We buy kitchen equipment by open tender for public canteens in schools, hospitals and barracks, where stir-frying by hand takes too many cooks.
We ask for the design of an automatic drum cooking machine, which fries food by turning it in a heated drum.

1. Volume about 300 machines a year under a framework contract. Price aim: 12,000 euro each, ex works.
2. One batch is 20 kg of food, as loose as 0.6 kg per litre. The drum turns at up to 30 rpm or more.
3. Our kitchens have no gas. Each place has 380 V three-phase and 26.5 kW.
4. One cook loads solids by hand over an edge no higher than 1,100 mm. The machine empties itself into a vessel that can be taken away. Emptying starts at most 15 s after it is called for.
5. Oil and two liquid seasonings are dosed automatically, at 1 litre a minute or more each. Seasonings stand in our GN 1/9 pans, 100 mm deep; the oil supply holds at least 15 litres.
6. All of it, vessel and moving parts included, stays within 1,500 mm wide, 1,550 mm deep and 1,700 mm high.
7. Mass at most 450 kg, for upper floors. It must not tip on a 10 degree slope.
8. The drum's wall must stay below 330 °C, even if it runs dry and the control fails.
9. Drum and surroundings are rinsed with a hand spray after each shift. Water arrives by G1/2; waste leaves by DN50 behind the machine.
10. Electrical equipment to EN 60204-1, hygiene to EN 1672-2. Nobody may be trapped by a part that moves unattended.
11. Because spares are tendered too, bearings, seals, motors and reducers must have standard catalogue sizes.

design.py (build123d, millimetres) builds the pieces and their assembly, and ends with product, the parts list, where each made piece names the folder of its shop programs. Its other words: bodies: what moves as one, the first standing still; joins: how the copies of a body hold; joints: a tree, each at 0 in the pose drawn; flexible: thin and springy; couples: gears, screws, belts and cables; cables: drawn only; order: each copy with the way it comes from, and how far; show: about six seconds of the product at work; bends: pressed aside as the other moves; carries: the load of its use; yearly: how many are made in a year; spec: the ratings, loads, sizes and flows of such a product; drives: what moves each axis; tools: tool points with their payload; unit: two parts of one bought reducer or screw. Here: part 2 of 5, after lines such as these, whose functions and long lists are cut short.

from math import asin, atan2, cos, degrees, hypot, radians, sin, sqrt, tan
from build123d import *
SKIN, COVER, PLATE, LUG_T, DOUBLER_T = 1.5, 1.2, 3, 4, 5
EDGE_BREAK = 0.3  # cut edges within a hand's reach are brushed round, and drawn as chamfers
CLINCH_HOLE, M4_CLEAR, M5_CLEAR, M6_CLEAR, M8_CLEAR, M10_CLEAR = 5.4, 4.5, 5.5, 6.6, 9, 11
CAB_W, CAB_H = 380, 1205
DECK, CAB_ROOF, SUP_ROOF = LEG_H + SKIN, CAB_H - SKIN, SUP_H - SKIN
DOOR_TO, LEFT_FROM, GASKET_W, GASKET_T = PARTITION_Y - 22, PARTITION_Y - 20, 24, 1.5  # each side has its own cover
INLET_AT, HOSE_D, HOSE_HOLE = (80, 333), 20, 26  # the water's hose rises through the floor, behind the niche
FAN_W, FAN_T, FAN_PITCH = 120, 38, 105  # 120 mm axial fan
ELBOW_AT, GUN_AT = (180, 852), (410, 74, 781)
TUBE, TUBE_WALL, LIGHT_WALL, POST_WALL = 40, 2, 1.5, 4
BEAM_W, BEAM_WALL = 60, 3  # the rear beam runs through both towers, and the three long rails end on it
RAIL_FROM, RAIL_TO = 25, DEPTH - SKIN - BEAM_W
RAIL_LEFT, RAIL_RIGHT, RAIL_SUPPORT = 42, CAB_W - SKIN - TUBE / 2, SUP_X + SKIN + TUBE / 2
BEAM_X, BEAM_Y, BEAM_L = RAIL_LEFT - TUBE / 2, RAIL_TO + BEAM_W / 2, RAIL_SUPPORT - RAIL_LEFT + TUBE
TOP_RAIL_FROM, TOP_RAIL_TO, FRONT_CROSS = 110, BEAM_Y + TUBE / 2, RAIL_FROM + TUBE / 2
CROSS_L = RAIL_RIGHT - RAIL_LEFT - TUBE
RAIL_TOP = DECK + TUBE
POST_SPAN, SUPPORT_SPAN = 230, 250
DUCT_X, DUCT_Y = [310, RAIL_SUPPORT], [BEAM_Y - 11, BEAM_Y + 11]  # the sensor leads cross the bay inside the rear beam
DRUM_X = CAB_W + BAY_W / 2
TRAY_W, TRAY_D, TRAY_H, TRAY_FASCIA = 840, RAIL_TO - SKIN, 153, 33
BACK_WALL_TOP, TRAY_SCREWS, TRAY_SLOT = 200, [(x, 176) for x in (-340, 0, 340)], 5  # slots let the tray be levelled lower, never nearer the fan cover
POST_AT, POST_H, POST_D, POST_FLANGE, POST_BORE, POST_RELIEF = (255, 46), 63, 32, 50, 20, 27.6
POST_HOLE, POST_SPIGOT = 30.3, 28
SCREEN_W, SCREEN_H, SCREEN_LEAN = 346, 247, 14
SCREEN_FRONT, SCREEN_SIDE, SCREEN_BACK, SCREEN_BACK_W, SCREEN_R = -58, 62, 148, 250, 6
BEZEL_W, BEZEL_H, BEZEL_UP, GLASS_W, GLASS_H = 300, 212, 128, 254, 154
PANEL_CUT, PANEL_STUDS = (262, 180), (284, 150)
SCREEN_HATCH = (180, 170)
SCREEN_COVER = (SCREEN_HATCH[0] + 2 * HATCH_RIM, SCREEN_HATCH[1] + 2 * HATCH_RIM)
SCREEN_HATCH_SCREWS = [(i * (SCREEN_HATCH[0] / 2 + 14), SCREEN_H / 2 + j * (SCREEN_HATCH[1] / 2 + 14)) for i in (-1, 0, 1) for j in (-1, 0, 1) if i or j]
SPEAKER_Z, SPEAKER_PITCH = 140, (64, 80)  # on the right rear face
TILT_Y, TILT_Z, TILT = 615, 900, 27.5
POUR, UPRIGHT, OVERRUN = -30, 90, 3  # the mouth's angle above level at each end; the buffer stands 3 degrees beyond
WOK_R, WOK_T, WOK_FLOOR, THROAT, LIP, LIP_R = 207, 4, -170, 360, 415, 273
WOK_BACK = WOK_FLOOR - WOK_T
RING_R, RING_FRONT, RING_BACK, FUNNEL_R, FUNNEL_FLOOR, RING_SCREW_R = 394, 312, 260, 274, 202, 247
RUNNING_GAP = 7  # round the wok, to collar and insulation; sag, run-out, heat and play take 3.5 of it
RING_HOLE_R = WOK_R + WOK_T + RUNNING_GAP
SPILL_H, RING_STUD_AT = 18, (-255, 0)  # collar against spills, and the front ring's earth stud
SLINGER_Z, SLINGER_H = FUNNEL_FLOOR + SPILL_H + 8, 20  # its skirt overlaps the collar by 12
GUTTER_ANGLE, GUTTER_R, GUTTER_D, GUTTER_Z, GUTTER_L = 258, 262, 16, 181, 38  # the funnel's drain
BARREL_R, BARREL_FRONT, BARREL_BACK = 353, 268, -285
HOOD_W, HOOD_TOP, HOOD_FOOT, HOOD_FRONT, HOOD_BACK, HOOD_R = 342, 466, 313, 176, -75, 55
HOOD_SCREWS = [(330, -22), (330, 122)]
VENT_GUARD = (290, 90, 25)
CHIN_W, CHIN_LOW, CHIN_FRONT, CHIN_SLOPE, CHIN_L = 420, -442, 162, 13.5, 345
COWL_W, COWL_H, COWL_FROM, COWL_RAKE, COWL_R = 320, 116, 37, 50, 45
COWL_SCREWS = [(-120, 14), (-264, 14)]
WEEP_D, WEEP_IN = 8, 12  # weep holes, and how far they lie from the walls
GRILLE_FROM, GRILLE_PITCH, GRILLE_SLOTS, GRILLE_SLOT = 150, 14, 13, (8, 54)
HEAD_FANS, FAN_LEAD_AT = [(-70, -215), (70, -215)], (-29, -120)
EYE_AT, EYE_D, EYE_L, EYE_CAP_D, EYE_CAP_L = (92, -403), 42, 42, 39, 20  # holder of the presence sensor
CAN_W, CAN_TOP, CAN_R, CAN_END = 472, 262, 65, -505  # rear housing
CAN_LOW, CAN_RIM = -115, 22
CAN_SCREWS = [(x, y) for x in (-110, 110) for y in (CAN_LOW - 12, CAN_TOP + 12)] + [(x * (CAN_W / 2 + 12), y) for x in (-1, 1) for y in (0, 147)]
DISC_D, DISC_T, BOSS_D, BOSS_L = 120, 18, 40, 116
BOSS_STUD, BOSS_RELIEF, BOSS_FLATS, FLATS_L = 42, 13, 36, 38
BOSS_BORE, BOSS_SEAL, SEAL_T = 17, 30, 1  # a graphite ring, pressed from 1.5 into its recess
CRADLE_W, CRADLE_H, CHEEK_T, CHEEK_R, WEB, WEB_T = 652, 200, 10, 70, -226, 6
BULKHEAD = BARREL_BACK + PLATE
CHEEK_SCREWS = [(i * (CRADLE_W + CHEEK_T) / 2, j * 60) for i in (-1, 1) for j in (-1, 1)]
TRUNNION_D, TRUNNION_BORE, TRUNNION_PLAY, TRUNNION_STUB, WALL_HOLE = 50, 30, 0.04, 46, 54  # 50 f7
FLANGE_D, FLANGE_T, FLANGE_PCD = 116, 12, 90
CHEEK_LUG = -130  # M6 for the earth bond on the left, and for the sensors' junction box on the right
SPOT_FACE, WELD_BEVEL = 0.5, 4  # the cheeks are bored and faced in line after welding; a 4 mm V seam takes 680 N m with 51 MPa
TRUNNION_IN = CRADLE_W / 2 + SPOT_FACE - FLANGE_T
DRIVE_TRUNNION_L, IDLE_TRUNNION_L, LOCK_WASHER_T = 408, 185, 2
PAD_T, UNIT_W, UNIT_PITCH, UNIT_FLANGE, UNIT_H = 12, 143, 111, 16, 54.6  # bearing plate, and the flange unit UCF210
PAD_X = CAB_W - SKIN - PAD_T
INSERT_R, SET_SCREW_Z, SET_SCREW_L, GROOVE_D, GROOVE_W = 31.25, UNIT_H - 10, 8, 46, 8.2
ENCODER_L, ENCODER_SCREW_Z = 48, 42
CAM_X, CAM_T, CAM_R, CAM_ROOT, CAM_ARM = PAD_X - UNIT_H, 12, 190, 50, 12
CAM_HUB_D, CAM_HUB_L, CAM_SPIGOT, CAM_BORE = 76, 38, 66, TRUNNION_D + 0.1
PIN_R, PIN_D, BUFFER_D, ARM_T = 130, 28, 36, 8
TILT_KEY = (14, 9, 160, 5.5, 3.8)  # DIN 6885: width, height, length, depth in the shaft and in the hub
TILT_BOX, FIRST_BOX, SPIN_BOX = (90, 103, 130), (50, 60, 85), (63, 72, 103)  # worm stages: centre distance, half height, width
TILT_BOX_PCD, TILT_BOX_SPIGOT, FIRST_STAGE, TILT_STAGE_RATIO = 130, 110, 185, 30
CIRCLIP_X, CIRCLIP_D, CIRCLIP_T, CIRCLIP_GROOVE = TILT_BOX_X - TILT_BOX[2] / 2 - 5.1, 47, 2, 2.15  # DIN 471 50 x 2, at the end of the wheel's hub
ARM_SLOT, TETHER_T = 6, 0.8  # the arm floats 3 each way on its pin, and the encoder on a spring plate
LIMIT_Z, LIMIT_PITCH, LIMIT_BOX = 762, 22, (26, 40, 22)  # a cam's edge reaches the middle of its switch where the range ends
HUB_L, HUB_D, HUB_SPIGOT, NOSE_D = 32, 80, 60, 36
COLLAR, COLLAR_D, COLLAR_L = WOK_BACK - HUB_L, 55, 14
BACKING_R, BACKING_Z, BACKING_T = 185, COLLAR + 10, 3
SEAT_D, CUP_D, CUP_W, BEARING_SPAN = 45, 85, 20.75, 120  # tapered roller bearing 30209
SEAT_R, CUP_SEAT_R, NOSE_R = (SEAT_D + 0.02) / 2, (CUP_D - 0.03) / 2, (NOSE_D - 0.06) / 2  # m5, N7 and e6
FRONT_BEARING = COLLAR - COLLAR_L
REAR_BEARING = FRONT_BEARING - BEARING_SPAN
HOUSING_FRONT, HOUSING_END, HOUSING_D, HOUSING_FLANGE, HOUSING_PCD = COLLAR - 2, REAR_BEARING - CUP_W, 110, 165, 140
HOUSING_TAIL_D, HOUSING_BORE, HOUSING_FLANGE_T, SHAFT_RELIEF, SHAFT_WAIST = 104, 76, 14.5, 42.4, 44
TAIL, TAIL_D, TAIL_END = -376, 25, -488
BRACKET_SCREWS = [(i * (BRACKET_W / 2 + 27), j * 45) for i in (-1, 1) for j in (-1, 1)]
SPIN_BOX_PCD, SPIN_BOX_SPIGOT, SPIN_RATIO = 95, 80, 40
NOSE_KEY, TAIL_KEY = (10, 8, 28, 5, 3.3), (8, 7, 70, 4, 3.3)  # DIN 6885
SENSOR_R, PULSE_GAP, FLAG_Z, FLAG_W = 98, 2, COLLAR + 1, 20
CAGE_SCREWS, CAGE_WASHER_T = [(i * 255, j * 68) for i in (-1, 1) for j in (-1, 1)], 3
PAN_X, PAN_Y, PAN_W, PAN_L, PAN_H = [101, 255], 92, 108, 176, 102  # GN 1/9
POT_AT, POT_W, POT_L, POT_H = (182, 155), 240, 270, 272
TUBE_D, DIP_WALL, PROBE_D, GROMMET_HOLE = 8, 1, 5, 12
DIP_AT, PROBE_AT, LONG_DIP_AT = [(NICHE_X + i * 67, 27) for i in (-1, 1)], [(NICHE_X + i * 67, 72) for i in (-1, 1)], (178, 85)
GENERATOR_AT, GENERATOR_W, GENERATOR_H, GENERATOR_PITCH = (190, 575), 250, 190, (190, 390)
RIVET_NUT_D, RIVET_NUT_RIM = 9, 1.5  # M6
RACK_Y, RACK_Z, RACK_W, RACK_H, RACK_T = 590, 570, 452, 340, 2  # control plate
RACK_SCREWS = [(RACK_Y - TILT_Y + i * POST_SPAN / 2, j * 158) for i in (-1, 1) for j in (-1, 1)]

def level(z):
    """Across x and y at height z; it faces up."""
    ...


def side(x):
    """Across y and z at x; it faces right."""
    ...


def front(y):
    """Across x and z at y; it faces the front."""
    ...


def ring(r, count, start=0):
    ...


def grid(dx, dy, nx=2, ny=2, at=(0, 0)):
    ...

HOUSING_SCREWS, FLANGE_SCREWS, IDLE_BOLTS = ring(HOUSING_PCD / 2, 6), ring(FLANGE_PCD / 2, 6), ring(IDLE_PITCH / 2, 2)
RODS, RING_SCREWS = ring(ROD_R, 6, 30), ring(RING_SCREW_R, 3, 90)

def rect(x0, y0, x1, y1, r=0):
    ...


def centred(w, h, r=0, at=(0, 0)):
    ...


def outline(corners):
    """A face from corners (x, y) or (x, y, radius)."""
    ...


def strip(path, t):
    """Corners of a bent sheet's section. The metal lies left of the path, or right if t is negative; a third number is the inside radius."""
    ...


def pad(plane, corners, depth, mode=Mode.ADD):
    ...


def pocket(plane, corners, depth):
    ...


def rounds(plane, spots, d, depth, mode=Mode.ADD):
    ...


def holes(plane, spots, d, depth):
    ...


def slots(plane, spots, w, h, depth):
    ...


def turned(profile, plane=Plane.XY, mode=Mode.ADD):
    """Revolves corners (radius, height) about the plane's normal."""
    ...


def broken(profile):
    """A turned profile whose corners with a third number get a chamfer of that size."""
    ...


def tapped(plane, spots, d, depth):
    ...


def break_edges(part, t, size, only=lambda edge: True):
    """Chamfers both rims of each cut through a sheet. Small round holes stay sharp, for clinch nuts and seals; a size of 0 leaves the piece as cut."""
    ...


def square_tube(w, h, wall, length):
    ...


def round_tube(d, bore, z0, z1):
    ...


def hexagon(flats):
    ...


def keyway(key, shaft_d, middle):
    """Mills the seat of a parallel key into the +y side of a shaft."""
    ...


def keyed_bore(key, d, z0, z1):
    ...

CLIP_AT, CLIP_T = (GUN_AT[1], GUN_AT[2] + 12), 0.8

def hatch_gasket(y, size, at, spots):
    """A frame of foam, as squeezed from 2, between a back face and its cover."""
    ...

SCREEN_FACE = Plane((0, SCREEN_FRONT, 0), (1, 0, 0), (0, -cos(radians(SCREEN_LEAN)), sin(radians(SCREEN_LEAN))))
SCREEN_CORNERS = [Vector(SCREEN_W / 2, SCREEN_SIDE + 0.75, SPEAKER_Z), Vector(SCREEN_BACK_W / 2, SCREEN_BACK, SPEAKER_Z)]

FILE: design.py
SPEAKER_RUN = (SCREEN_CORNERS[1] - SCREEN_CORNERS[0]).normalized()
SPEAKER_FACE = Plane(sum(SCREEN_CORNERS, Vector()) / 2, SPEAKER_RUN, SPEAKER_RUN.cross(Vector(0, 0, 1)))


def screen_plan(z):
    y = SCREEN_FRONT + z * tan(radians(SCREEN_LEAN))
    right = [(SCREEN_W / 2, y, SCREEN_R + SKIN), (SCREEN_W / 2, SCREEN_SIDE), (SCREEN_BACK_W / 2, SCREEN_BACK, 3)]
    return right + [(-x, *rest) for x, *rest in right[::-1]]


def make_screen_front(edge=EDGE_BREAK):
    across, drop = Plane(SCREEN_FACE.origin, (1, 0, 0), SCREEN_FACE.y_dir).offset(-40), SKIN * sin(radians(SCREEN_LEAN))

    def leaning_edge(z, gap):
        """Square to the leaning face, with a root gap for the weld along it."""
        y = SCREEN_FRONT + z * tan(radians(SCREEN_LEAN))
        return [(y - SKIN, z + gap + 2 * drop), (y + SKIN, z + gap), (y + 10, z + gap), (y + 13, z), (SCREEN_SIDE, z)]

    with BuildPart() as part:
        pad(across, strip([(-SCREEN_W / 2, 140), (-SCREEN_W / 2, 0, SCREEN_R), (SCREEN_W / 2, 0, SCREEN_R), (SCREEN_W / 2, 140)], SKIN), SCREEN_H + 100)
        pad(side(-SCREEN_W), leaning_edge(SKIN, 0.3) + leaning_edge(SCREEN_H - SKIN, -drop)[::-1], 2 * SCREEN_W, Mode.INTERSECT)
        pocket(SCREEN_FACE, centred(*PANEL_CUT, 3, (0, BEZEL_UP)), -SKIN)
        holes(SCREEN_FACE, grid(*PANEL_STUDS, at=(0, BEZEL_UP)), M4_CLEAR, -SKIN)
        # the long outer rims of the sides and of the leaning face; the short ones at the corners melt into the weld
        break_edges(part, SKIN, edge, only=lambda rim: rim.length > 2 * SCREEN_R and abs((rim @ 0.5).X) > (SCREEN_W - SKIN) / 2)
        break_edges(part, SKIN, edge, only=lambda rim: rim.length > 2 * SCREEN_R and SCREEN_FACE.to_local_coords(rim @ 0.5).Z > -SKIN / 2)
    return part.part


def make_screen_back(edge=EDGE_BREAK):
    with BuildPart() as part:
        pad(
            level(SKIN),
            strip(
                [(SCREEN_W / 2, SCREEN_SIDE + 0.75), (SCREEN_BACK_W / 2, SCREEN_BACK), (-SCREEN_BACK_W / 2, SCREEN_BACK), (-SCREEN_W / 2, SCREEN_SIDE + 0.75)],
                SKIN,
            ),
            SCREEN_H - 2 * SKIN,
        )
        pocket(front(SCREEN_BACK), centred(*SCREEN_HATCH, 8, (0, SCREEN_H / 2)), SKIN)
        holes(front(SCREEN_BACK), SCREEN_HATCH_SCREWS, CLINCH_HOLE, SKIN)
        holes(SPEAKER_FACE, grid(*SPEAKER_PITCH), M4_CLEAR, -SKIN)
        slots(SPEAKER_FACE, grid(0, 7, 1, 6), 40, 3, -SKIN)
        break_edges(part, SKIN, edge)
    return part.part


def make_screen_top(edge=EDGE_BREAK):
    with BuildPart() as part:
        pad(level(SCREEN_H), screen_plan(SCREEN_H), -SKIN)
        break_edges(part, SKIN, edge)
    return part.part


def make_screen_floor(edge=EDGE_BREAK):
    with BuildPart() as part:
        pad(level(0), screen_plan(0), SKIN)
        holes(level(0), [(0, 0)], POST_SPIGOT + 0.3, SKIN)
        break_edges(part, SKIN, edge)
    return part.part


def make_screen_plate():
    with BuildPart() as part:
        pad(level(SKIN), rect(-60, SCREEN_FRONT + 3.5, 60, SCREEN_BACK - SKIN, 3), DOUBLER_T)
        holes(level(SKIN), [(0, 0)], POST_SPIGOT + 0.3, DOUBLER_T)
    return part.part


def make_screen_gasket():
    return hatch_gasket(SCREEN_BACK, SCREEN_COVER, (0, SCREEN_H / 2), SCREEN_HATCH_SCREWS)


def make_screen_hatch(edge=EDGE_BREAK):
    with BuildPart() as part:
        pad(front(SCREEN_BACK + GASKET_T), centred(*SCREEN_COVER, 5, (0, SCREEN_H / 2)), -COVER)
        holes(front(SCREEN_BACK + GASKET_T), SCREEN_HATCH_SCREWS, M4_CLEAR, -COVER)
        break_edges(part, COVER, edge)
    return part.part


POST = broken([
    (POST_BORE / 2, -18, 0.5), (15, -18, 1.5), (15, -4), (POST_RELIEF / 2, -4), (POST_RELIEF / 2, 0), (POST_FLANGE / 2, 0), (POST_FLANGE / 2, 8, 2),
    (POST_D / 2, 8), (POST_D / 2, POST_H), (POST_SPIGOT / 2, POST_H), (POST_SPIGOT / 2, POST_H + 10, 0.5), (POST_BORE / 2, POST_H + 10, 0.5),
])


def make_screen_post():
    """Its M30 x 1.5 spigot goes through the cabinet's top."""
    with BuildPart() as part:
        turned(POST)
    return part.part


def make_touch_panel():
    with BuildPart() as part:
        pad(level(0), centred(BEZEL_W, BEZEL_H, 14), 6)
        fillet(part.edges().group_by(Axis.Z)[-1], 2)
        pocket(level(6), centred(GLASS_W + 2.4, GLASS_H + 2.4, at=(0, 7)), -1.5)
        pad(level(0), centred(PANEL_CUT[0] - 2, PANEL_CUT[1] - 2, 3), -38)
        rounds(level(0), grid(*PANEL_STUDS), 4, -9)
    return part.part


def make_display():
    with BuildPart() as part:
        pad(level(4.5), centred(GLASS_W, GLASS_H, at=(0, 7)), 1.2)
    return part.part


# ================================================================ shroud
GUTTER_WAY = Vector(1, 0).rotate(Axis.Z, GUTTER_ANGLE)
GUTTER_AT, GUTTER_EXIT = tuple(GUTTER_WAY * GUTTER_R)[:2], Plane(GUTTER_WAY * BARREL_R + Vector(0, 0, GUTTER_Z), (0, 0, 1), GUTTER_WAY)


def barrel_y(x):
    return sqrt(BARREL_R**2 - x**2)


def make_barrel(edge=EDGE_BREAK):
    with BuildPart() as part:
        round_tube(2 * BARREL_R, 2 * (BARREL_R - SKIN), BARREL_BACK, BARREL_FRONT)
        break_edges(part, SKIN, edge)
        pocket(level(BARREL_BACK), rect(-0.1, -BARREL_R - 1, 0.1, 0), BARREL_FRONT - BARREL_BACK)  # butt-welded seam, underneath
        holes(side(-BARREL_R), [(0, 0)], WALL_HOLE, 2 * BARREL_R)  # sealed on the trunnions with silicone
        holes(GUTTER_EXIT, [(0, 0)], HOSE_HOLE, -5)
        holes(front(-BARREL_R), grid(40, 0, 2, 1, (0, BARREL_BACK + WEEP_IN)), WEEP_D, -5)  # weep holes
        for middle, z in ((90, 50), (270, -20)):  # cooling air: out under the hood, in from the chin
            for k in (-4, -3, -2, -1, 1, 2, 3, 4):
                way = Vector(1, 0).rotate(Axis.Z, middle + 4 * k)
                slots(Plane(way * (BARREL_R - 5), (0, 0, 1), way), [(z, 0)], 180, 7, 10)
    return part.part


FUNNEL = [(RING_HOLE_R, FUNNEL_FLOOR), (FUNNEL_R, FUNNEL_FLOOR, 4), (RING_R - SKIN - 1, RING_FRONT)]


def make_funnel():
    with BuildPart() as part:
        turned(strip(FUNNEL, -SKIN))
        chamfer(part.edges().filter_by(GeomType.CIRCLE).filter_by(lambda edge: edge.radius > BARREL_R), EDGE_BREAK)
        holes(level(FUNNEL_FLOOR), RING_SCREWS, M5_CLEAR, -SKIN)
        holes(level(FUNNEL_FLOOR), [RING_STUD_AT], 4, -SKIN)
        holes(level(FUNNEL_FLOOR), [GUTTER_AT], GUTTER_D - 2 * SKIN, -SKIN)
    return part.part


def make_funnel_drain():
    """With the mouth up, it leads 4 l/min out of the funnel and through the barrel, to the tray."""
    drop = FUNNEL_FLOOR - SKIN - GUTTER_Z
    with BuildPart() as part:
        with BuildLine():
            FilletPolyline((0, 0, 0), (0, 0, -drop), (GUTTER_L, 0, -drop), radius=12)
        with BuildSketch():
            Circle(GUTTER_D / 2)
            Circle(GUTTER_D / 2 - SKIN, mode=Mode.SUBTRACT)
        sweep()
    return part.part


def make_spill_collar():
    """With the mouth up, it keeps what the funnel catches out of the gap round the wok."""
    with BuildPart() as part:
        round_tube(2 * (RING_HOLE_R + SKIN), 2 * RING_HOLE_R, FUNNEL_FLOOR, FUNNEL_FLOOR + SPILL_H)
        pocket(level(FUNNEL_FLOOR), rect(-0.1, -RING_R, 0.1, 0), SPILL_H)  # butt-welded seam
    return part.part


def make_ring_band(edge=EDGE_BREAK):
    with BuildPart() as part:
        round_tube(2 * RING_R, 2 * (RING_R - SKIN), RING_BACK + SKIN, RING_FRONT)
        break_edges(part, SKIN, edge)
        pocket(level(RING_BACK), rect(-0.1, -RING_R - 1, 0.1, 0), RING_FRONT - RING_BACK)  # butt-welded seam
    return part.part


def make_ring_back(edge=EDGE_BREAK):
    with BuildPart() as part:
        round_tube(2 * RING_R, 2 * BARREL_R + 2, RING_BACK, RING_BACK + SKIN)
        break_edges(part, SKIN, edge)
    return part.part


def make_hood(edge=EDGE_BREAK):
    """The upper box, through which the coil's cooling air leaves. It is bedded on the barrel in silicone."""
    with BuildPart() as part:
        pad(
            side(SKIN - HOOD_W / 2), strip([(HOOD_FOOT, HOOD_BACK), (HOOD_TOP, HOOD_BACK), (HOOD_TOP, HOOD_FRONT, HOOD_R), (HOOD_FOOT, HOOD_FRONT)], SKIN),
            HOOD_W - 2 * SKIN,
        )
        holes(level(HOOD_BACK), [(0, 0)], 2 * BARREL_R + 2, HOOD_FRONT - HOOD_BACK)
        slots(level(HOOD_BACK), grid(GRILLE_PITCH, 0, 19, 1, (0, HOOD_TOP - 58)), 8, 70, SKIN)
        break_edges(part, SKIN, edge)
    return part.part


def make_vent_guard(edge=EDGE_BREAK):
    """It keeps spray out of the upper box's slots."""
    (w, h, d), top = VENT_GUARD, HOOD_TOP - 12
    with BuildPart() as part:
        pad(side(-w / 2), strip([(top, HOOD_BACK), (top, HOOD_BACK - d), (top - h, HOOD_BACK - d)], COVER), w)
        break_edges(part, COVER, edge)
    return part.part


def make_hood_side(edge=EDGE_BREAK):
    with BuildPart() as part:
        pad(side(0), [(HOOD_FOOT, HOOD_BACK), (HOOD_TOP, HOOD_BACK, 3), (HOOD_TOP, HOOD_FRONT, HOOD_R + SKIN), (HOOD_FOOT, HOOD_FRONT)], SKIN)
        holes(side(0), HOOD_SCREWS, M4_CLEAR, SKIN)
        break_edges(part, SKIN, edge)
    return part.part


LUG_PITCH = HOOD_SCREWS[1][1] - HOOD_SCREWS[0][1]


def lug(up):
    """A strip that is welded on edge inside a box, with two M4 holes up from that edge."""
    with BuildPart() as part:
        pad(level(0), [(-LUG_PITCH / 2 - 15, 0), (LUG_PITCH / 2 + 15, 0), (LUG_PITCH / 2 + 15, up + 9, 4), (-LUG_PITCH / 2 - 15, up + 9, 4)], LUG_T)
        holes(level(0), grid(LUG_PITCH, 0, 2, 1, (0, up)), 4, LUG_T)
    return part.part


HOOD_LUG_X = HOOD_W / 2 - SKIN - LUG_T
HOOD_LUG_UP, COWL_LUG_UP = HOOD_SCREWS[0][0] - barrel_y(HOOD_LUG_X), COWL_SCREWS[0][1]


def make_hood_lug():
    return lug(HOOD_LUG_UP)


def make_cowl_lug():
    return lug(COWL_LUG_UP)


# The underside of the lower box: x across, y forward from its front edge, z outward.
CHIN = Plane((0, CHIN_LOW, CHIN_FRONT), (1, 0, 0), (0, -cos(radians(CHIN_SLOPE)), -sin(radians(CHIN_SLOPE))))
CHIN_END = CHIN.from_local_coords((0, -CHIN_L, 0))
CHIN_HIGH = -barrel_y(CHIN_W / 2 - SKIN)


def make_chin():
    """The lower box, which leads the fans' air into the barrel."""
    with BuildPart() as part:
        pad(side(SKIN - CHIN_W / 2), strip([(CHIN_HIGH, CHIN_FRONT), (CHIN_LOW, CHIN_FRONT), (CHIN_END.Y, CHIN_END.Z)], SKIN), CHIN_W - 2 * SKIN)
        holes(level(CHIN_FRONT), [(0, 0)], 2 * BARREL_R, -SKIN)
        holes(level(CHIN_FRONT), [EYE_AT], 20, -SKIN)
        holes(CHIN, HEAD_FANS, FAN_W - 6, -SKIN)
        holes(CHIN, [p for at in HEAD_FANS for p in grid(FAN_PITCH, FAN_PITCH, at=at)], CLINCH_HOLE, -SKIN)
        holes(CHIN, [FAN_LEAD_AT], GROMMET_HOLE, -SKIN)  # way of the fans' lead
        holes(CHIN, grid(CHIN_W - 2 * WEEP_IN, CHIN_L - 2 * WEEP_IN, at=(0, -CHIN_L / 2)), WEEP_D, -SKIN)  # weep holes beside the cover
    return part.part


def make_chin_side():
    with BuildPart() as part:
        pad(side(0), [(CHIN_HIGH, CHIN_FRONT), (CHIN_LOW, CHIN_FRONT, 3), (CHIN_END.Y, CHIN_END.Z), (CHIN_HIGH, CHIN_END.Z)], SKIN)
    return part.part


def make_chin_back():
    with BuildPart() as part:
        pad(level(CHIN_END.Z), rect(-CHIN_W / 2, CHIN_END.Y, CHIN_W / 2, CHIN_HIGH - 2), -SKIN)
        holes(level(CHIN_END.Z), [(0, 0)], 2 * BARREL_R, -SKIN)
    return part.part


COWL = [(-COWL_FROM, 0.7), (-COWL_FROM - COWL_RAKE, COWL_H, COWL_R), (-CHIN_L, COWL_H), (-CHIN_L, 0.7)]


def make_cowl():
    """The cover of the head's fans. Wash water leaves by its back corners when the head is raised, and by its bend when it is level or pours."""
    outer, span = COWL_R + SKIN, COWL_W - 2 * WEEP_IN
    bend_y = COWL[1][0] - outer * tan(atan2(COWL_H - COWL[0][1], COWL_RAKE) / 2)
    lowest = Plane((0, bend_y, COWL_H - outer), (1, 0, 0), (0, sin(radians(CHIN_SLOPE)), cos(radians(CHIN_SLOPE))))
    with BuildPart() as part:
        pad(side(SKIN - COWL_W / 2), strip(COWL, SKIN), COWL_W - 2 * SKIN)
        holes(level(COWL_H), grid(span, 0, 2, 1, (0, WEEP_IN - CHIN_L)), WEEP_D, -SKIN)  # weep holes
        holes(lowest.offset(outer), grid(span, 0, 2, 1), WEEP_D, -2 * SKIN)  # weep holes
    return part.part


def make_cowl_side(edge=EDGE_BREAK):
    with BuildPart() as part:
        pad(side(0), [COWL[0], (*COWL[1][:2], COWL_R + SKIN), (*COWL[2], 3), COWL[3]], SKIN)
        slots(side(0), [(-GRILLE_FROM - k * GRILLE_PITCH, 53) for k in range(GRILLE_SLOTS)], *GRILLE_SLOT, SKIN)
        holes(side(0), COWL_SCREWS, M4_CLEAR, SKIN)
        break_edges(part, SKIN, edge)
    return part.part


EYE_STEP = EYE_L - EYE_CAP_L
EYE = [(9, 0), (EYE_D / 2, 0), (EYE_D / 2, EYE_STEP - 0.5), (EYE_D / 2 - 0.5, EYE_STEP), (EYE_CAP_D / 2, EYE_STEP), (EYE_CAP_D / 2, EYE_L, 3), (9, EYE_L)]


def make_sensor_holder():
    """Tapped M18 x 1 for the presence sensor."""
    with BuildPart() as part:
        turned(EYE)
    return part.part


CAN_PLAN = rect(-CAN_W / 2, CAN_LOW, CAN_W / 2, CAN_TOP, CAN_R)


def make_rear_housing(edge=EDGE_BREAK):
    corners = [(x, y, CAN_R - COVER) for x, y, _ in CAN_PLAN]
    with BuildPart() as part:
        pad(level(CAN_END + COVER), strip([(0.1, CAN_LOW), *corners[1:], corners[0], (-0.1, CAN_LOW)], COVER), BARREL_BACK - CAN_END - COVER - SKIN)
        break_edges(part, COVER, edge, only=lambda rim: (rim @ 0.5).Z < CAN_END + 2 * COVER)
    return part.part


def make_rear_housing_end(edge=EDGE_BREAK):
    with BuildPart() as part:
        pad(level(CAN_END), CAN_PLAN, COVER)
        slots(level(CAN_END), grid(130, 16, 2, 6, (0, 150)), 110, 6, COVER)
        break_edges(part, COVER, edge)
    return part.part


def make_rear_housing_rim(edge=EDGE_BREAK):
    with BuildPart() as part:
        pad(level(BARREL_BACK), rect(-CAN_W / 2 - CAN_RIM, CAN_LOW - CAN_RIM, CAN_W / 2 + CAN_RIM, CAN_TOP + CAN_RIM, CAN_R + CAN_RIM), -SKIN)
        pocket(level(BARREL_BACK), rect(COVER - CAN_W / 2, CAN_LOW + COVER, CAN_W / 2 - COVER, CAN_TOP - COVER, CAN_R - COVER), -SKIN)
        holes(level(BARREL_BACK), CAN_SCREWS, M4_CLEAR, -SKIN)
        break_edges(part, SKIN, edge)
    return part.part


def make_bulkhead(edge=EDGE_BREAK):
    with BuildPart() as part:
        rounds(level(BARREL_BACK), [(0, 0)], 2 * (BARREL_R - SKIN) - 0.4, PLATE)
        pocket(level(BARREL_BACK), centred(420, 172, 50), PLATE)
        slots(level(BARREL_BACK), grid(300, 0, 2, 1, (0, 150)), 70, 50, PLATE)  # ways of the cables
        holes(level(BARREL_BACK), CHEEK_SCREWS, M6_CLEAR, PLATE)
        holes(level(BARREL_BACK), CAN_SCREWS, CLINCH_HOLE, PLATE)
        break_edges(part, PLATE, edge)
    return part.part


# ================================================================ wok
WOK = [((HUB_SPIGOT + 0.4) / 2, WOK_FLOOR), (WOK_R, WOK_FLOOR, 10), (WOK_R, THROAT, 8), (LIP_R, LIP)]


def make_wok():
    with BuildPart() as part:
        turned(strip(WOK, -WOK_T))
        chamfer(part.edges().filter_by(GeomType.CIRCLE).filter_by(lambda edge: edge.radius > LIP_R - WOK_T), EDGE_BREAK)
    return part.part


def make_fin():
    with BuildPart() as part:
        pad(level(-WOK_T / 2), [(0, 0), (380, 0), (280, 45, 40), (0, 45, 20)], WOK_T)
    return part.part


BACKING = [(HUB_D / 2 + 0.2, BACKING_Z), (HUB_D / 2 + 10, BACKING_Z, 10), (BACKING_R, WOK_BACK)]
BACKING_VENT = (HUB_D / 2 + 30, 0)


def make_backing_cone():
    """Welded to hub and floor, it makes a box of them: 194 N m, from 20 kg at the lip, leave under 40 MPa in each."""
    with BuildPart() as part:
        turned(strip(BACKING, -BACKING_T))
        holes(level(WOK_BACK), [BACKING_VENT], 4, -HUB_L)
    return part.part


SLINGER_R = RING_HOLE_R + SKIN + RUNNING_GAP
SLINGER = [(WOK_R + WOK_T + 0.2, 0), (SLINGER_R, 0, 6), (SLINGER_R, SLINGER_H)]


def make_slinger():
    """What runs down the wok's outside drips off it, outside the collar."""
    with BuildPart() as part:
        turned(strip(SLINGER, -SKIN))
    return part.part


DISC = [
    (BOSS_BORE / 2, 0), (DISC_D / 2, 0), (DISC_D / 2, 7), (DISC_D / 2 - 14, DISC_T), (BOSS_SEAL / 2 + 0.1, DISC_T), (BOSS_SEAL / 2 + 0.1, DISC_T - SEAL_T),
    (BOSS_BORE / 2, DISC_T - SEAL_T),
]


def make_clamp_disc():
    """It is welded to the wok's floor all round, so that no gap opens to the food."""
    with BuildPart() as part:
        turned(DISC)
    return part.part


BOSS = [
    (0, -BOSS_STUD), (6.5, -BOSS_STUD), (8, 1.5 - BOSS_STUD), (8, -5), (BOSS_RELIEF / 2, -5), (BOSS_RELIEF / 2, 0), (BOSS_D / 2, 0),
    (BOSS_D / 2, BOSS_L, BOSS_D / 2 - 2), (0, BOSS_L),
]


def make_wok_boss():
    """A 36 socket goes over its dome. At 100 N m, with food-grade paste, its M16 stud draws the hub on with 31 kN; 20 kg at the lip ask for 21."""
    with BuildPart() as part:
        turned(BOSS)
        for k in range(6):
            pocket(level(BOSS_L).rotated((0, 0, 60 * k)), centred(BOSS_D, 10, at=(0, BOSS_FLATS / 2 + 5)), -FLATS_L)
    return part.part


# ================================================================ containers, buttons and spray gun (bought)
def make_small_pan():
    with BuildPart() as part:
        for wall, mode in ((0, Mode.ADD), (2, Mode.SUBTRACT)):
            loft([level(z) * outline(centred(PAN_W - less - 2 * wall, PAN_L - less - 2 * wall, 9 - wall)) for z, less in ((wall, 14), (PAN_H, 5))], mode=mode)
        pad(level(PAN_H), centred(PAN_W, PAN_L, 5), -2)
        pocket(level(PAN_H), centred(PAN_W - 9, PAN_L - 9, 7), -2)
    return part.part


def make_oil_pot():
    with BuildPart() as part:
        pad(level(0), centred(POT_W, POT_L, 24), POT_H)
        fillet(part.edges().group_by(Axis.Z)[0], 14)
        offset(amount=-1, openings=part.faces().sort_by(Axis.Z)[-1])
        with BuildSketch(level(POT_H)):
            RectangleRounded(POT_W + 26, POT_L + 26, 37)
            RectangleRounded(POT_W - 1, POT_L - 1, 23.5, mode=Mode.SUBTRACT)
        extrude(amount=-9)
        fillet(part.edges().group_by(Axis.Z)[-1].group_by(Axis.X)[-1], 4)
        pad(front(-POT_L / 2), centred(142, 182, 18, (0, 122)), 2)  # stiffening panel
        pad(front(-POT_L / 2), centred(74, 40, 5, (0, POT_H - 36)), 6)  # drop handle
        pocket(front(-POT_L / 2), centred(64, 30, 2, (0, POT_H - 36)), 6)
    return part.part


def make_pot_lid():
    with BuildPart() as part:
        pad(level(0), centred(POT_W + 16, POT_L + 16, 32), 1)
        pad(level(0), centred(POT_W - 30, POT_L - 30, 20), 9)
        chamfer(part.edges().group_by(Axis.Z)[-1], 6)
        pocket(level(0), centred(POT_W - 44, POT_L - 44, 13), 8)
        turned([(0, 2), (34, 2), (41, 8), (41, 9), (0, 9)])  # recess under the handle
        turned([(0, 3), (33.5, 3), (40, 9), (0, 9)], mode=Mode.SUBTRACT)
        pad(front(8), strip([(-46, 8.5), (-38, 24, 6), (38, 24, 6), (46, 8.5)], 3), 16)
        holes(level(0), [(LONG_DIP_AT[0] - POT_AT[0], LONG_DIP_AT[1] - POT_AT[1])], GROMMET_HOLE, 9)
    return part.part


def make_button_body():
    with BuildPart() as part:
        pad(level(0), hexagon(26), 3)
        turned([(0, 0), (15.5, 0), (15.5, 1.3), (12.5, 3), (0, 3)], mode=Mode.INTERSECT)
        rounds(level(0), [(0, 0)], 22, -38)
        holes(level(3), [(0, 0)], 17, -6)
    return part.part


def make_button_cap():
    with BuildPart() as part:
        turned([(0, -3), (8.5, -3), (8.5, 4, 1.5), (0, 4)])
    return part.part


def make_stop_body():
    with BuildPart() as part:
        turned([(0, -46), (11, -46), (11, 0), (16, 0), (16, 10, 2), (8, 10), (8, 2), (0, 2)])
    return part.part


def make_stop_mushroom():
    with BuildPart() as part:
        turned([(0, 2), (8, 2), (8, 19), (18, 19), (18, 29, 3), (8, 32, 20), (0, 32)])
    return part.part


GUN_BARREL = Plane((0, -20, 122), (1, 0, 0), (0, cos(radians(31)), sin(radians(31))))
GUN_KNOB = Plane((0, -45, 92), (1, 0, 0), (0, -1, 0))


def make_gun_body():
    with BuildPart() as part:
        loft([level(z) * Face(Wire.make_circle(r, Plane((0, y, 0)))) for z, y, r in ((24, 0, 14), (45, 1, 13.5), (80, 2, 10), (105, -1, 10.5), (128, -8, 11))])
        rounds(level(0), [(0, 0)], 28, 24)
        turned([(0, -14), (12.5, -14, 4), (12.5, 20), (0, 20)], GUN_BARREL)
        holes(GUN_BARREL.offset(20), [(0, 0)], 24, 22)
    return part.part


def make_gun_barrel():
    with BuildPart() as part:
        turned([(0, 20), (12, 20), (12, 42), (9, 42), (9, 86), (6, 104), (3, 104), (3, 90), (0, 90)], GUN_BARREL)
    return part.part


def make_gun_sleeve():
    with BuildPart() as part:
        turned([(9, 42), (16, 42, 3), (15, 68, 10), (11, 82), (9, 82)], GUN_BARREL)
    return part.part


def make_gun_trigger():
    with BuildPart() as part:
        pad(side(-8), [(-32, 115), (-46, 108, 4), (-40, 70, 40), (-52, 22, 20), (-48, 8, 3), (-36, 10, 3), (-25, 70, 40), (-26, 105)], 16)
        turned([(0, -14), (12.6, -14), (12.6, 20), (0, 20)], GUN_BARREL, Mode.SUBTRACT)
        holes(GUN_KNOB, [(0, 0)], 6, -14)
    return part.part


def make_gun_knob():
    """It sets how far the trigger opens."""
    with BuildPart() as part:
        turned([(0, -14), (3, -14), (3, 0), (6.5, 0), (6.5, 9, 2), (0, 9)], GUN_KNOB)
    return part.part


def make_gun_coupling():
    with BuildPart() as part:
        pad(level(0), hexagon(22), -10)
        turned([(0, -10), (9, -10), (9, -24, 1), (0, -24)])
    return part.part


def make_gun_clip():
    """Its jaws are drawn 0.5 closer than the handle that springs them open."""
    reach = GUN_AT[0] - CAB_W
    with BuildPart() as part:
        pad(level(-7), rect(0, -25, CLIP_T, 25), 14)
        for y in (-8, 8):
            pad(level(-7), rect(0, y - CLIP_T / 2, reach - 10, y + CLIP_T / 2), 14)
        rounds(level(-7), [(reach, 0)], 27.5 + 2 * CLIP_T, 14)
        holes(level(-7), [(reach, 0)], 27.5, 14)
        pocket(level(-7), rect(reach, -12, reach + 16, 12), 14)
        holes(side(0), grid(36, 0, 2, 1), M4_CLEAR, CLIP_T)
    return part.part


def make_wall_elbow():
    with BuildPart() as part:
        turned([(0, -24), (10.5, -24), (10.5, 0), (17, 0), (17, 4), (10, 6), (10, 30), (0, 30)])
        pad(level(12), hexagon(24), 12)
        with Locations((0, 0, 40)):
            Sphere(11.5)
        rounds(level(29), [(0, 0)], 18, 11)
        turned([(0, 0), (9, 0), (9, 32), (12, 32), (12, 46), (0, 46)], Plane((0, 0, 40), z_dir=(0, -1, 0)))
    return part.part


# ================================================================ frame
POST_L, SUPPORT_POST_L = CAB_ROOF - TUBE - RAIL_TOP, SUP_ROOF - RAIL_TOP
GENERATOR_SCREWS = grid(0, GENERATOR_PITCH[0], 1, 2, (0, GENERATOR_AT[0] - RAIL_LEFT - TUBE / 2))
POST_RACK_SCREWS = [(0, RACK_Z + y - RAIL_TOP) for _, y in RACK_SCREWS[:2]]
BEAM_HOLES, BEAM_SCREWS = [(y - BEAM_Y, x - BEAM_X) for x in DUCT_X for y in DUCT_Y], [(z - DECK - TUBE / 2, DRUM_X + x - BEAM_X) for x, z in TRAY_SCREWS]
POST_LIMIT_SCREWS = grid(0, LIMIT_PITCH, 1, 2, (0, LIMIT_Z - RAIL_TOP))


def frame_tube(length, wall=TUBE_WALL):
    with BuildPart() as part:
        square_tube(TUBE, TUBE, wall, length)
    return part.part


def make_long_rail():
    return frame_tube(RAIL_TO - RAIL_FROM)


def make_top_rail():
    return frame_tube(TOP_RAIL_TO - TOP_RAIL_FROM, LIGHT_WALL)


def make_cross_rail():
    return frame_tube(CROSS_L, LIGHT_WALL)


def make_generator_rail():
    with BuildPart() as part:
        square_tube(TUBE, TUBE, TUBE_WALL, CROSS_L)
        holes(front(TUBE / 2), GENERATOR_SCREWS, RIVET_NUT_D, TUBE_WALL)
    return part.part


def make_corner_post():
    return frame_tube(POST_L, LIGHT_WALL)


def make_support_post():
    return frame_tube(SUPPORT_POST_L, POST_WALL)


def make_front_post():
    return frame_tube(SUPPORT_POST_L, LIGHT_WALL)


def make_drive_post():
    with BuildPart() as part:
        square_tube(TUBE, TUBE, POST_WALL, POST_L)
        holes(side(-TUBE / 2), POST_RACK_SCREWS, RIVET_NUT_D, POST_WALL)
        holes(side(-TUBE / 2), POST_LIMIT_SCREWS, 4, POST_WALL)
    return part.part


def make_rear_beam():
    with BuildPart() as part:
        square_tube(BEAM_W, TUBE, BEAM_WALL, BEAM_L)
        holes(front(TUBE / 2), BEAM_HOLES, GROMMET_HOLE, BEAM_WALL)
        holes(side(-BEAM_W / 2), BEAM_SCREWS, 5, BEAM_WALL)
    return part.part


def make_back_wall(edge=EDGE_BREAK):
    """The tray's upstand, which is screwed to the rear beam once both stand level."""
    with BuildPart() as part:
        pad(front(TRAY_D), rect(-TRAY_W / 2, TRAY_H - TRAY_FASCIA, TRAY_W / 2, BACK_WALL_TOP, 3), -SKIN)
        slots(front(TRAY_D), [(x, z + TRAY_SLOT / 2) for x, z in TRAY_SCREWS], M5_CLEAR, TRAY_SLOT + M5_CLEAR, -SKIN)
        break_edges(part, SKIN, edge)
    return part.part


def bearing_plate(span, low, top, bolts, d):
    half = (span - TUBE) / 2
    pad(level(0), rect(-half, low, half, top), -PAD_T)
    holes(level(0), [(0, 0)], WALL_HOLE + 16, -PAD_T)
    holes(level(0), bolts, d, -PAD_T)


def make_idle_plate():
    with BuildPart() as part:
        bearing_plate(SUPPORT_SPAN, -65, 65, IDLE_BOLTS, 16)
    return part.part

def make_drive_plate():
    with BuildPart() as part:
        bearing_plate(POST_SPAN, -90, PIN_R + 35, grid(UNIT_PITCH, UNIT_PITCH), 12)
        holes(level(0), [(0, PIN_R)], 20.4, -PAD_T)
    return part.part


PIN_END = UNIT_H + CAM_HUB_L + 15
PIN = broken(
    [
        (0, 1 - PAD_T), (10, 1 - PAD_T, 1), (10, 0), (BUFFER_D / 2, 0), (BUFFER_D / 2, UNIT_H - 2, 0.5), (PIN_D / 2, UNIT_H - 2), (PIN_D / 2, PIN_END, 1.5),
        (0, PIN_END),
    ]
)


def make_torque_pin():
    """It holds the torque arm, and carries the buffer that the cam meets."""
    with BuildPart() as part:
        turned(PIN)
    return part.part


def make_cover_ring():
    with BuildPart() as part:
        round_tube(84, TRUNNION_D + 2, 0, PLATE)
    return part.part


# ================================================================ cradle and tilt joint
def make_cradle_beam():
    with BuildPart() as part:
        pad(side(-CRADLE_W / 2), strip([(CRADLE_H / 2, BULKHEAD), (CRADLE_H / 2, WEB, 9), (-CRADLE_H / 2, WEB, 9), (-CRADLE_H / 2, BULKHEAD)], WEB_T), CRADLE_W)
        holes(level(WEB), [(0, 0)], HOUSING_D + 0.4, -WEB_T)
        holes(level(WEB), HOUSING_SCREWS, M10_CLEAR, -WEB_T)
        holes(level(WEB), CAGE_SCREWS + BRACKET_SCREWS, 6, -WEB_T)
        holes(level(WEB), [(-SENSOR_R, 0)], 12.5, -WEB_T)  # for the M12 pulse sensor
    return part.part


CHEEK_END = Plane((BULKHEAD, 0, CHEEK_T / 2), (0, 1, 0), (-1, 0, 0))
CHEEK_END_SCREWS, CHEEK_THREAD = [(y, 0) for _, y in CHEEK_SCREWS[:2]], 16


def make_cheek():
    """A side of the cradle; x runs along the wok."""
    with BuildPart() as part:
        pad(
            level(0),
            [
                (BULKHEAD, -CRADLE_H / 2), (WEB + 40, -CRADLE_H / 2, 40), (0, -CHEEK_R, 40), (CHEEK_R, -CHEEK_R, 55), (CHEEK_R, CHEEK_R, 55), (0, CHEEK_R, 40),
                (WEB + 40, CRADLE_H / 2, 40), (BULKHEAD, CRADLE_H / 2),
            ],
            CHEEK_T,
        )
        holes(level(0), [(0, 0)], TRUNNION_D, CHEEK_T)
        holes(level(0), [(0, 0)], FLANGE_D + 2, SPOT_FACE)
        holes(level(0), FLANGE_SCREWS, 10, CHEEK_T)
        holes(level(0), [(CHEEK_LUG, 0)], 6, CHEEK_T)
        holes(level(0), [(WEB + 35, 0)], 56, CHEEK_T)  # lets the cooling air by
        tapped(CHEEK_END, CHEEK_END_SCREWS, 6, CHEEK_THREAD)
    return part.part


def trunnion(length):
    r = (TRUNNION_D - TRUNNION_PLAY) / 2
    return broken(
        [(TRUNNION_BORE / 2, 0, 1), (TRUNNION_STUB / 2, 0, WELD_BEVEL), (TRUNNION_STUB / 2, FLANGE_T), (r, FLANGE_T), (r, length, 1), (TRUNNION_BORE / 2, length, 1)]
    )


DRIVE_TRUNNION, IDLE_TRUNNION = trunnion(DRIVE_TRUNNION_L), trunnion(IDLE_TRUNNION_L)
TRUNNION_X = DRUM_X - TRUNNION_IN  # where the left trunnion begins
TILT_KEY_AT = TRUNNION_X - CAM_X + 1 + TILT_KEY[2] / 2
GROOVE = [TRUNNION_X - PAD_X + SET_SCREW_Z + i * GROOVE_W / 2 for i in (-1, 1)]  # the left bearing's set screw locates the head here
CIRCLIP_SEAT = [TRUNNION_X - CIRCLIP_X, TRUNNION_X - CIRCLIP_X + CIRCLIP_GROOVE]


def make_drive_trunnion():
    with BuildPart() as part:
        turned(DRIVE_TRUNNION)
        turned(rect(GROOVE_D / 2, GROOVE[0], TRUNNION_D, GROOVE[1]), mode=Mode.SUBTRACT)
        turned(rect(CIRCLIP_D / 2, CIRCLIP_SEAT[0], TRUNNION_D, CIRCLIP_SEAT[1]), mode=Mode.SUBTRACT)
        keyway(TILT_KEY, TRUNNION_D, TILT_KEY_AT)
    return part.part


def make_idle_trunnion():
    with BuildPart() as part:
        turned(IDLE_TRUNNION)
    return part.part


def flange_profile(stock=0):
    bore, face = TRUNNION_STUB / 2 + 0.1, FLANGE_T + stock
    return broken([(bore, 0, WELD_BEVEL), (FLANGE_D / 2, 0, 0.5), (FLANGE_D / 2, face, 0.5 + stock), (bore, face)])


def make_trunnion_flange():
    """Its face is trued to the trunnion after welding."""
    with BuildPart() as part:
        turned(flange_profile())
        holes(level(0), FLANGE_SCREWS, M10_CLEAR, FLANGE_T)
    return part.part


def make_circlip():
    lugs = grid(0, 10, 1, 2, (-CIRCLIP_D / 2 - 3, 0))
    with BuildPart() as part:
        rounds(level(0), [(1.2, 0)], CIRCLIP_D + 7.8, CIRCLIP_T)
        rounds(level(0), lugs, 7, CIRCLIP_T)
        holes(level(0), [(0, 0)], CIRCLIP_D, CIRCLIP_T)
        holes(level(0), lugs, 2.5, CIRCLIP_T)
        pocket(level(0), rect(-CIRCLIP_D, -2, 0, 2), CIRCLIP_T)
    return part.part


def make_stop_cam():
    """Each arm reaches a limit switch at its end of the range, while the other nears the buffer."""
    touch = degrees(asin((BUFFER_D / 2 + CAM_ARM) / PIN_R))
    with BuildPart() as part:
        rounds(level(0), [(0, 0)], 2 * CAM_ROOT, CAM_T)
        for way, swing in ((1, TILT - POUR), (-1, UPRIGHT - TILT)):
            arm = Plane.XY.rotated((0, 0, 90 - TILT + way * (touch + swing + OVERRUN)))
            pad(arm, [(0, -way * CAM_ARM), (CAM_R, -way * CAM_ARM, 6), (CAM_R, way * CAM_ARM, 6), (0, way * (CAM_ROOT - 1))], CAM_T)
        holes(level(0), [(0, 0)], CAM_SPIGOT + 0.4, CAM_T)
    return part.part


CAM_HUB = broken(
    [(CAM_BORE / 2, 0, 1), (CAM_SPIGOT / 2, 0, 1), (CAM_SPIGOT / 2, CAM_T), (CAM_HUB_D / 2, CAM_T), (CAM_HUB_D / 2, CAM_HUB_L, 1), (CAM_BORE / 2, CAM_HUB_L, 1)]
)


def make_cam_hub():
    """With the 680 N m that the inverter allows against the buffer, 30 mm of key press on it with 260 MPa, and on the trunnion with 200."""
    with BuildPart() as part:
        turned(CAM_HUB)
        keyed_bore(TILT_KEY, CAM_BORE, 0, CAM_HUB_L)
    return part.part


def make_torque_arm():
    with BuildPart() as part:
        rounds(level(0), [(0, 0)], TILT_BOX_PCD + 34, ARM_T)
        pad(level(0), [(-70, 30), (70, 30), (24, PIN_R + 33, 26), (-24, PIN_R + 33, 26)], ARM_T)
        holes(level(0), [(0, 0)], TILT_BOX_SPIGOT + 0.4, ARM_T)
        holes(level(0), ring(TILT_BOX_PCD / 2, 4, 45), M10_CLEAR, ARM_T)
        slots(level(0), [(0, PIN_R)], PIN_D + 0.4, PIN_D + 0.4 + ARM_SLOT, ARM_T)
    return part.part


def flange_unit(plan, bolts, hole):
    with BuildPart() as part:
        pad(level(0), plan, UNIT_FLANGE)
        turned([(0, UNIT_FLANGE), (56, UNIT_FLANGE), (53, 40, 5), (0, 40)])
        turned([(0, 0), (33, 0), (33, 11.95), (36.03, 11.95), (36.03, 32.05), (33, 32.05), (33, 34), (42, 40), (0, 40)], mode=Mode.SUBTRACT)
        holes(level(0), bolts, hole, UNIT_FLANGE)
    return part.part


def make_bearing_unit():
    return flange_unit(centred(UNIT_W, UNIT_W, 16), grid(UNIT_PITCH, UNIT_PITCH), 16)


def make_idle_bearing_unit():
    return flange_unit([(120, 0, 20), (0, 66, 58), (-120, 0, 20), (0, -66, 58)], IDLE_BOLTS, 19)


def make_bearing_insert():
    with BuildPart() as part:
        turned([(TRUNNION_D / 2, 3), (INSERT_R, 3), (INSERT_R, 12), (36, 12), (36, 32), (INSERT_R, 32), (INSERT_R, UNIT_H), (TRUNNION_D / 2, UNIT_H)])
        holes(side(0), [(0, SET_SCREW_Z)], 8, INSERT_R)
    return part.part


def make_v_ring():
    """At its fitted width of 7, from 9 free: it is stretched on the trunnion, and its lip is pressed on the cover ring."""
    bore = TRUNNION_D / 2 - 0.8
    with BuildPart() as part:
        turned([(bore, 1.8), (26, 1.5), (29, -0.6), (30.5, -0.6), (27.5, 2.2), (30, 2.2), (29, 7), (bore, 7)])
    return part.part


def make_cable_bush():
    """It keeps the cables off the edge of a trunnion's bore."""
    with BuildPart() as part:
        turned([(TRUNNION_BORE / 2 - 1, -16), (TRUNNION_BORE / 2, -16), (TRUNNION_BORE / 2, 0), (19, 0), (19, 1), (TRUNNION_BORE / 2 - 1, 1, 1.5)])
    return part.part


def make_buffer():
    with BuildPart() as part:
        round_tube(BUFFER_D, PIN_D - 0.7, 0, CAM_T + 4)
    return part.part


def parallel_key(key):
    with BuildPart() as part:
        pad(front(-key[3]), centred(key[0], key[2], key[0] / 2), -key[1])
    return part.part


def make_limit_switch():
    with BuildPart() as part:
        pad(level(0), centred(*LIMIT_BOX[:2], 3), LIMIT_BOX[2])
        holes(level(0), grid(0, LIMIT_PITCH, 1, 2), M4_CLEAR, 11)
        holes(level(11), grid(0, LIMIT_PITCH, 1, 2), 8, LIMIT_BOX[2])
    return part.part


# ---- worm gearmotors (bought). A stage has its output along z, and its worm along y at x = the centre distance, driven from -y.
def worm_axis(stage, plane=Plane.XY):
    return Plane(plane.from_local_coords((stage[0], 0, 0)), plane.x_dir, -plane.y_dir)


def worm_housing(stage, plane, spigot, flange_d, reach):
    centres, half, width = stage
    pad(plane.offset(-width / 2), rect(-half, -half, 1.5 * centres, half, half / 5), width)
    rounds(plane.offset(-width / 2 - 3), [(0, 0)], spigot, width + 6)
    turned(
        [(0, half), (0.4 * centres, half), (0.4 * centres, reach - 9), (flange_d / 2, reach - 9), (flange_d / 2, reach), (0, reach)], worm_axis(stage, plane),
    )
    for k in range(-2, 3):  # cooling ribs
        pocket(plane.offset(k * width / 6 - width / 20), rect(-half, -0.7 * half, 6 - half, 0.7 * half), width / 10)


def worm_rooms(stage, plane, hub_d, shaft_d, reach):
    centres, half, width = stage
    holes(plane.offset(-width / 4), [(0, 0)], 1.56 * centres + 6, width / 2)
    holes(plane.offset(-width / 2 - 3), [(0, 0)], hub_d + 0.06, width + 6)
    holes(worm_axis(stage, plane).offset(-0.6 * half), [(0, 0)], 0.44 * centres + 6, 1.2 * half)
    holes(worm_axis(stage, plane).offset(-0.9 * half), [(0, 0)], shaft_d + 0.06, 0.9 * half + reach)


def worm(stage, plane, shaft_d, reach):
    centres, half, _ = stage
    r, end = 0.22 * centres - 0.25, 0.6 * half - 0.05
    turned(
        [(0, 1 - 0.9 * half), (shaft_d / 2, 1 - 0.9 * half), (shaft_d / 2, -end), (r, -end), (r, end), (shaft_d / 2, end), (shaft_d / 2, reach), (0, reach)],
        worm_axis(stage, plane),
    )


def worm_wheel(stage, plane, hub_d):
    centres, _, width = stage
    rounds(plane.offset(-width / 4 + 0.05), [(0, 0)], 1.56 * centres - 0.5, width / 2 - 0.1)
    rounds(plane.offset(-width / 2 - 5), [(0, 0)], hub_d, width + 10)


FIRST = Plane((TILT_BOX[0], -FIRST_STAGE, 0), (0, 0, -1), (0, -1, 0))
FIRST_REACH, TILT_MOTOR_L, BRAKE_L, SPIN_REACH, SPIN_MOTOR_L = 80, 205, 55, 95, 150
ENCODER_SCREWS, BRAKE_SCREWS, BRAKE_GRIP = grid(0, 140, 1, 2), ring(36, 3), 37


def make_tilt_gearbox():
    with BuildPart() as part:
        worm_housing(TILT_BOX, Plane.XY, TILT_BOX_SPIGOT, 105, FIRST_STAGE - FIRST_BOX[2] / 2)
        worm_housing(FIRST_BOX, FIRST, 70, 105, FIRST_REACH)
        worm_rooms(TILT_BOX, Plane.XY, 70, 25, FIRST_STAGE)
        worm_rooms(FIRST_BOX, FIRST, 25, 14, FIRST_REACH)
        holes(level(TILT_BOX[2] / 2), ring(TILT_BOX_PCD / 2, 4, 45), 10, -20)
        holes(level(-TILT_BOX[2] / 2), ENCODER_SCREWS, 6, 14)
    return part.part


def make_tilt_wheel():
    with BuildPart() as part:
        worm_wheel(TILT_BOX, Plane.XY, 70)
        keyed_bore(TILT_KEY, TRUNNION_D, -TILT_BOX[2], TILT_BOX[2])
    return part.part


def make_tilt_worm():
    with BuildPart() as part:
        worm(TILT_BOX, Plane.XY, 25, FIRST_STAGE)
        worm_wheel(FIRST_BOX, FIRST, 25)
    return part.part


TILT_MOTOR = worm_axis(FIRST_BOX, FIRST).offset(FIRST_REACH)


def make_tilt_rotor():
    with BuildPart() as part:
        worm(FIRST_BOX, FIRST, 14, FIRST_REACH + TILT_MOTOR_L + 30)
        rounds(TILT_MOTOR.offset(60), [(0, 0)], 68, 95)
    return part.part


def make_tilt_motor():
    """IEC frame 71, flange B14."""
    with BuildPart() as part:
        turned([(0, 0), (52.5, 0), (52.5, 10), (44, 12), (44, 20), (60, 28), (60, TILT_MOTOR_L), (0, TILT_MOTOR_L)])
        for k in range(9):
            pad(level(36).rotated((0, 0, 20 * k + 10)), centred(136, 4), TILT_MOTOR_L - 50)
        pad(level(70), rect(50, -38, 102, 38, 8), 80)  # terminal box
        holes(level(40), [(0, 0)], 68.6, 135)
        holes(level(0), [(0, 0)], 14.06, TILT_MOTOR_L)
        holes(level(TILT_MOTOR_L), BRAKE_SCREWS, 4, -12)
    return part.part


def make_tilt_brake():
    with BuildPart() as part:
        turned([(7.1, 0), (62, 0), (62, BRAKE_L, 12), (0, BRAKE_L), (0, 32), (7.1, 32)])
        holes(level(0), BRAKE_SCREWS, M4_CLEAR, BRAKE_L)
        holes(level(BRAKE_GRIP), BRAKE_SCREWS, 9, BRAKE_L)
    return part.part


def make_spin_gearbox():
    with BuildPart() as part:
        worm_housing(SPIN_BOX, Plane.XY, SPIN_BOX_SPIGOT, 108, SPIN_REACH)
        worm_rooms(SPIN_BOX, Plane.XY, 40, 19, SPIN_REACH)
        holes(level(SPIN_BOX[2] / 2), ring(SPIN_BOX_PCD / 2, 4, 45), 8, -16)
        holes(level(-SPIN_BOX[2] / 2), ring(SPIN_BOX_PCD / 2, 4, 45), 8, 16)
    return part.part


def make_spin_wheel():
    with BuildPart() as part:
        worm_wheel(SPIN_BOX, Plane.XY, 40)
        keyed_bore(TAIL_KEY, TAIL_D, -SPIN_BOX[2], SPIN_BOX[2])
    return part.part


SPIN_MOTOR = worm_axis(SPIN_BOX).offset(SPIN_REACH)


def make_spin_rotor():
    with BuildPart() as part:
        worm(SPIN_BOX, Plane.XY, 19, SPIN_REACH + SPIN_MOTOR_L - 12)
        rounds(SPIN_MOTOR.offset(35), [(0, 0)], 56, 75)
    return part.part


def make_spin_motor():
    with BuildPart() as part:
        pad(level(0), centred(102, 102, 14), SPIN_MOTOR_L)
        chamfer(part.edges().group_by(Axis.Z)[-1], 5)
        pad(level(40), rect(45, -18, 66, 18, 4), 36)  # socket
        holes(level(22), [(0, 0)], 57, 100)
        holes(level(0), [(0, 0)], 19.06, SPIN_MOTOR_L - 10)
    return part.part


def make_encoder():
    bore = INSERT_R + 0.03
    with BuildPart() as part:
        pad(level(0), centred(128, 160, 55), TETHER_T)
        rounds(level(0), ring(59, 2), 6, 6)  # the case is riveted to its spring plate
        turned([(0, 2), (58, 2), (58, 36, 3), (0, 36)])
        turned(
            [(0, 0), (56, 0), (56, 4), (36, 4), (36, 8), (bore, 8), (bore, 14.95), (44, 14.95), (44, 20.05), (bore, 20.05), (bore, 36), (0, 36)],
            mode=Mode.SUBTRACT,
        )
        holes(level(0), ENCODER_SCREWS, M6_CLEAR, TETHER_T)
    return part.part


def make_encoder_hub():
    with BuildPart() as part:
        turned([(TRUNNION_D / 2, 8), (INSERT_R, 8), (INSERT_R, 15), (43, 15), (43, 20), (INSERT_R, 20), (INSERT_R, ENCODER_L), (TRUNNION_D / 2, ENCODER_L)])
        holes(side(0), [(0, ENCODER_SCREW_Z)], 8, INSERT_R)
    return part.part


# ================================================================ spin joint
NOSE_END, LOCKNUT_T, SHIELD_T = WOK_FLOOR - 2, 13, 0.3
WAIST = [REAR_BEARING + 1, FRONT_BEARING - CUP_W - 1]  # the front cone passes here without force
NOSE_KEY_AT, TAIL_KEY_AT = (COLLAR + NOSE_END) / 2 - 1, (TAIL + TAIL_END) / 2
SHAFT = broken([
    (0, TAIL_END), (TAIL_D / 2 - 0.02, TAIL_END, 1), (TAIL_D / 2 - 0.02, TAIL),
    (SEAT_D / 2, TAIL, 1.5), (SEAT_D / 2, HOUSING_END), (SHAFT_RELIEF / 2, HOUSING_END), (SHAFT_RELIEF / 2, HOUSING_END + 4),  # M45 x 1.5 and its relief
    (SEAT_R, HOUSING_END + 4), (SEAT_R, WAIST[0]), (SHAFT_WAIST / 2, WAIST[0]), (SHAFT_WAIST / 2, WAIST[1]), (SEAT_R, WAIST[1]),
    (SEAT_R, FRONT_BEARING), (COLLAR_D / 2, FRONT_BEARING, 1), (COLLAR_D / 2, COLLAR, 0.5),
    (NOSE_R, COLLAR), (NOSE_R, NOSE_END, 1), (0, NOSE_END),
])
NOSE_THREAD = 30


def make_spin_shaft():
    with BuildPart() as part:
        turned(SHAFT)
        tapped(level(NOSE_END), [(0, 0)], 16, NOSE_THREAD)
        keyway(NOSE_KEY, NOSE_D, NOSE_KEY_AT)
        keyway(TAIL_KEY, TAIL_D, TAIL_KEY_AT)
    return part.part


def hub_profile(stock=0):
    bore, back, nose = NOSE_D / 2 - stock, COLLAR - stock, WOK_FLOOR - 0.5
    return broken([
        (bore, back, 1 + 2 * stock), (HUB_D / 2, back, 0.5 + stock), (HUB_D / 2, WOK_BACK), (HUB_SPIGOT / 2, WOK_BACK), (HUB_SPIGOT / 2, nose, 0.5),
        (bore, nose, 0.5 + stock),
    ])


def make_wok_hub():
    """It is welded to the wok, then bored and faced true to the wok's wall."""
    with BuildPart() as part:
        turned(hub_profile())
        keyed_bore(NOSE_KEY, NOSE_D, COLLAR, WOK_FLOOR)
    return part.part


WEB_BACK = WEB - WEB_T
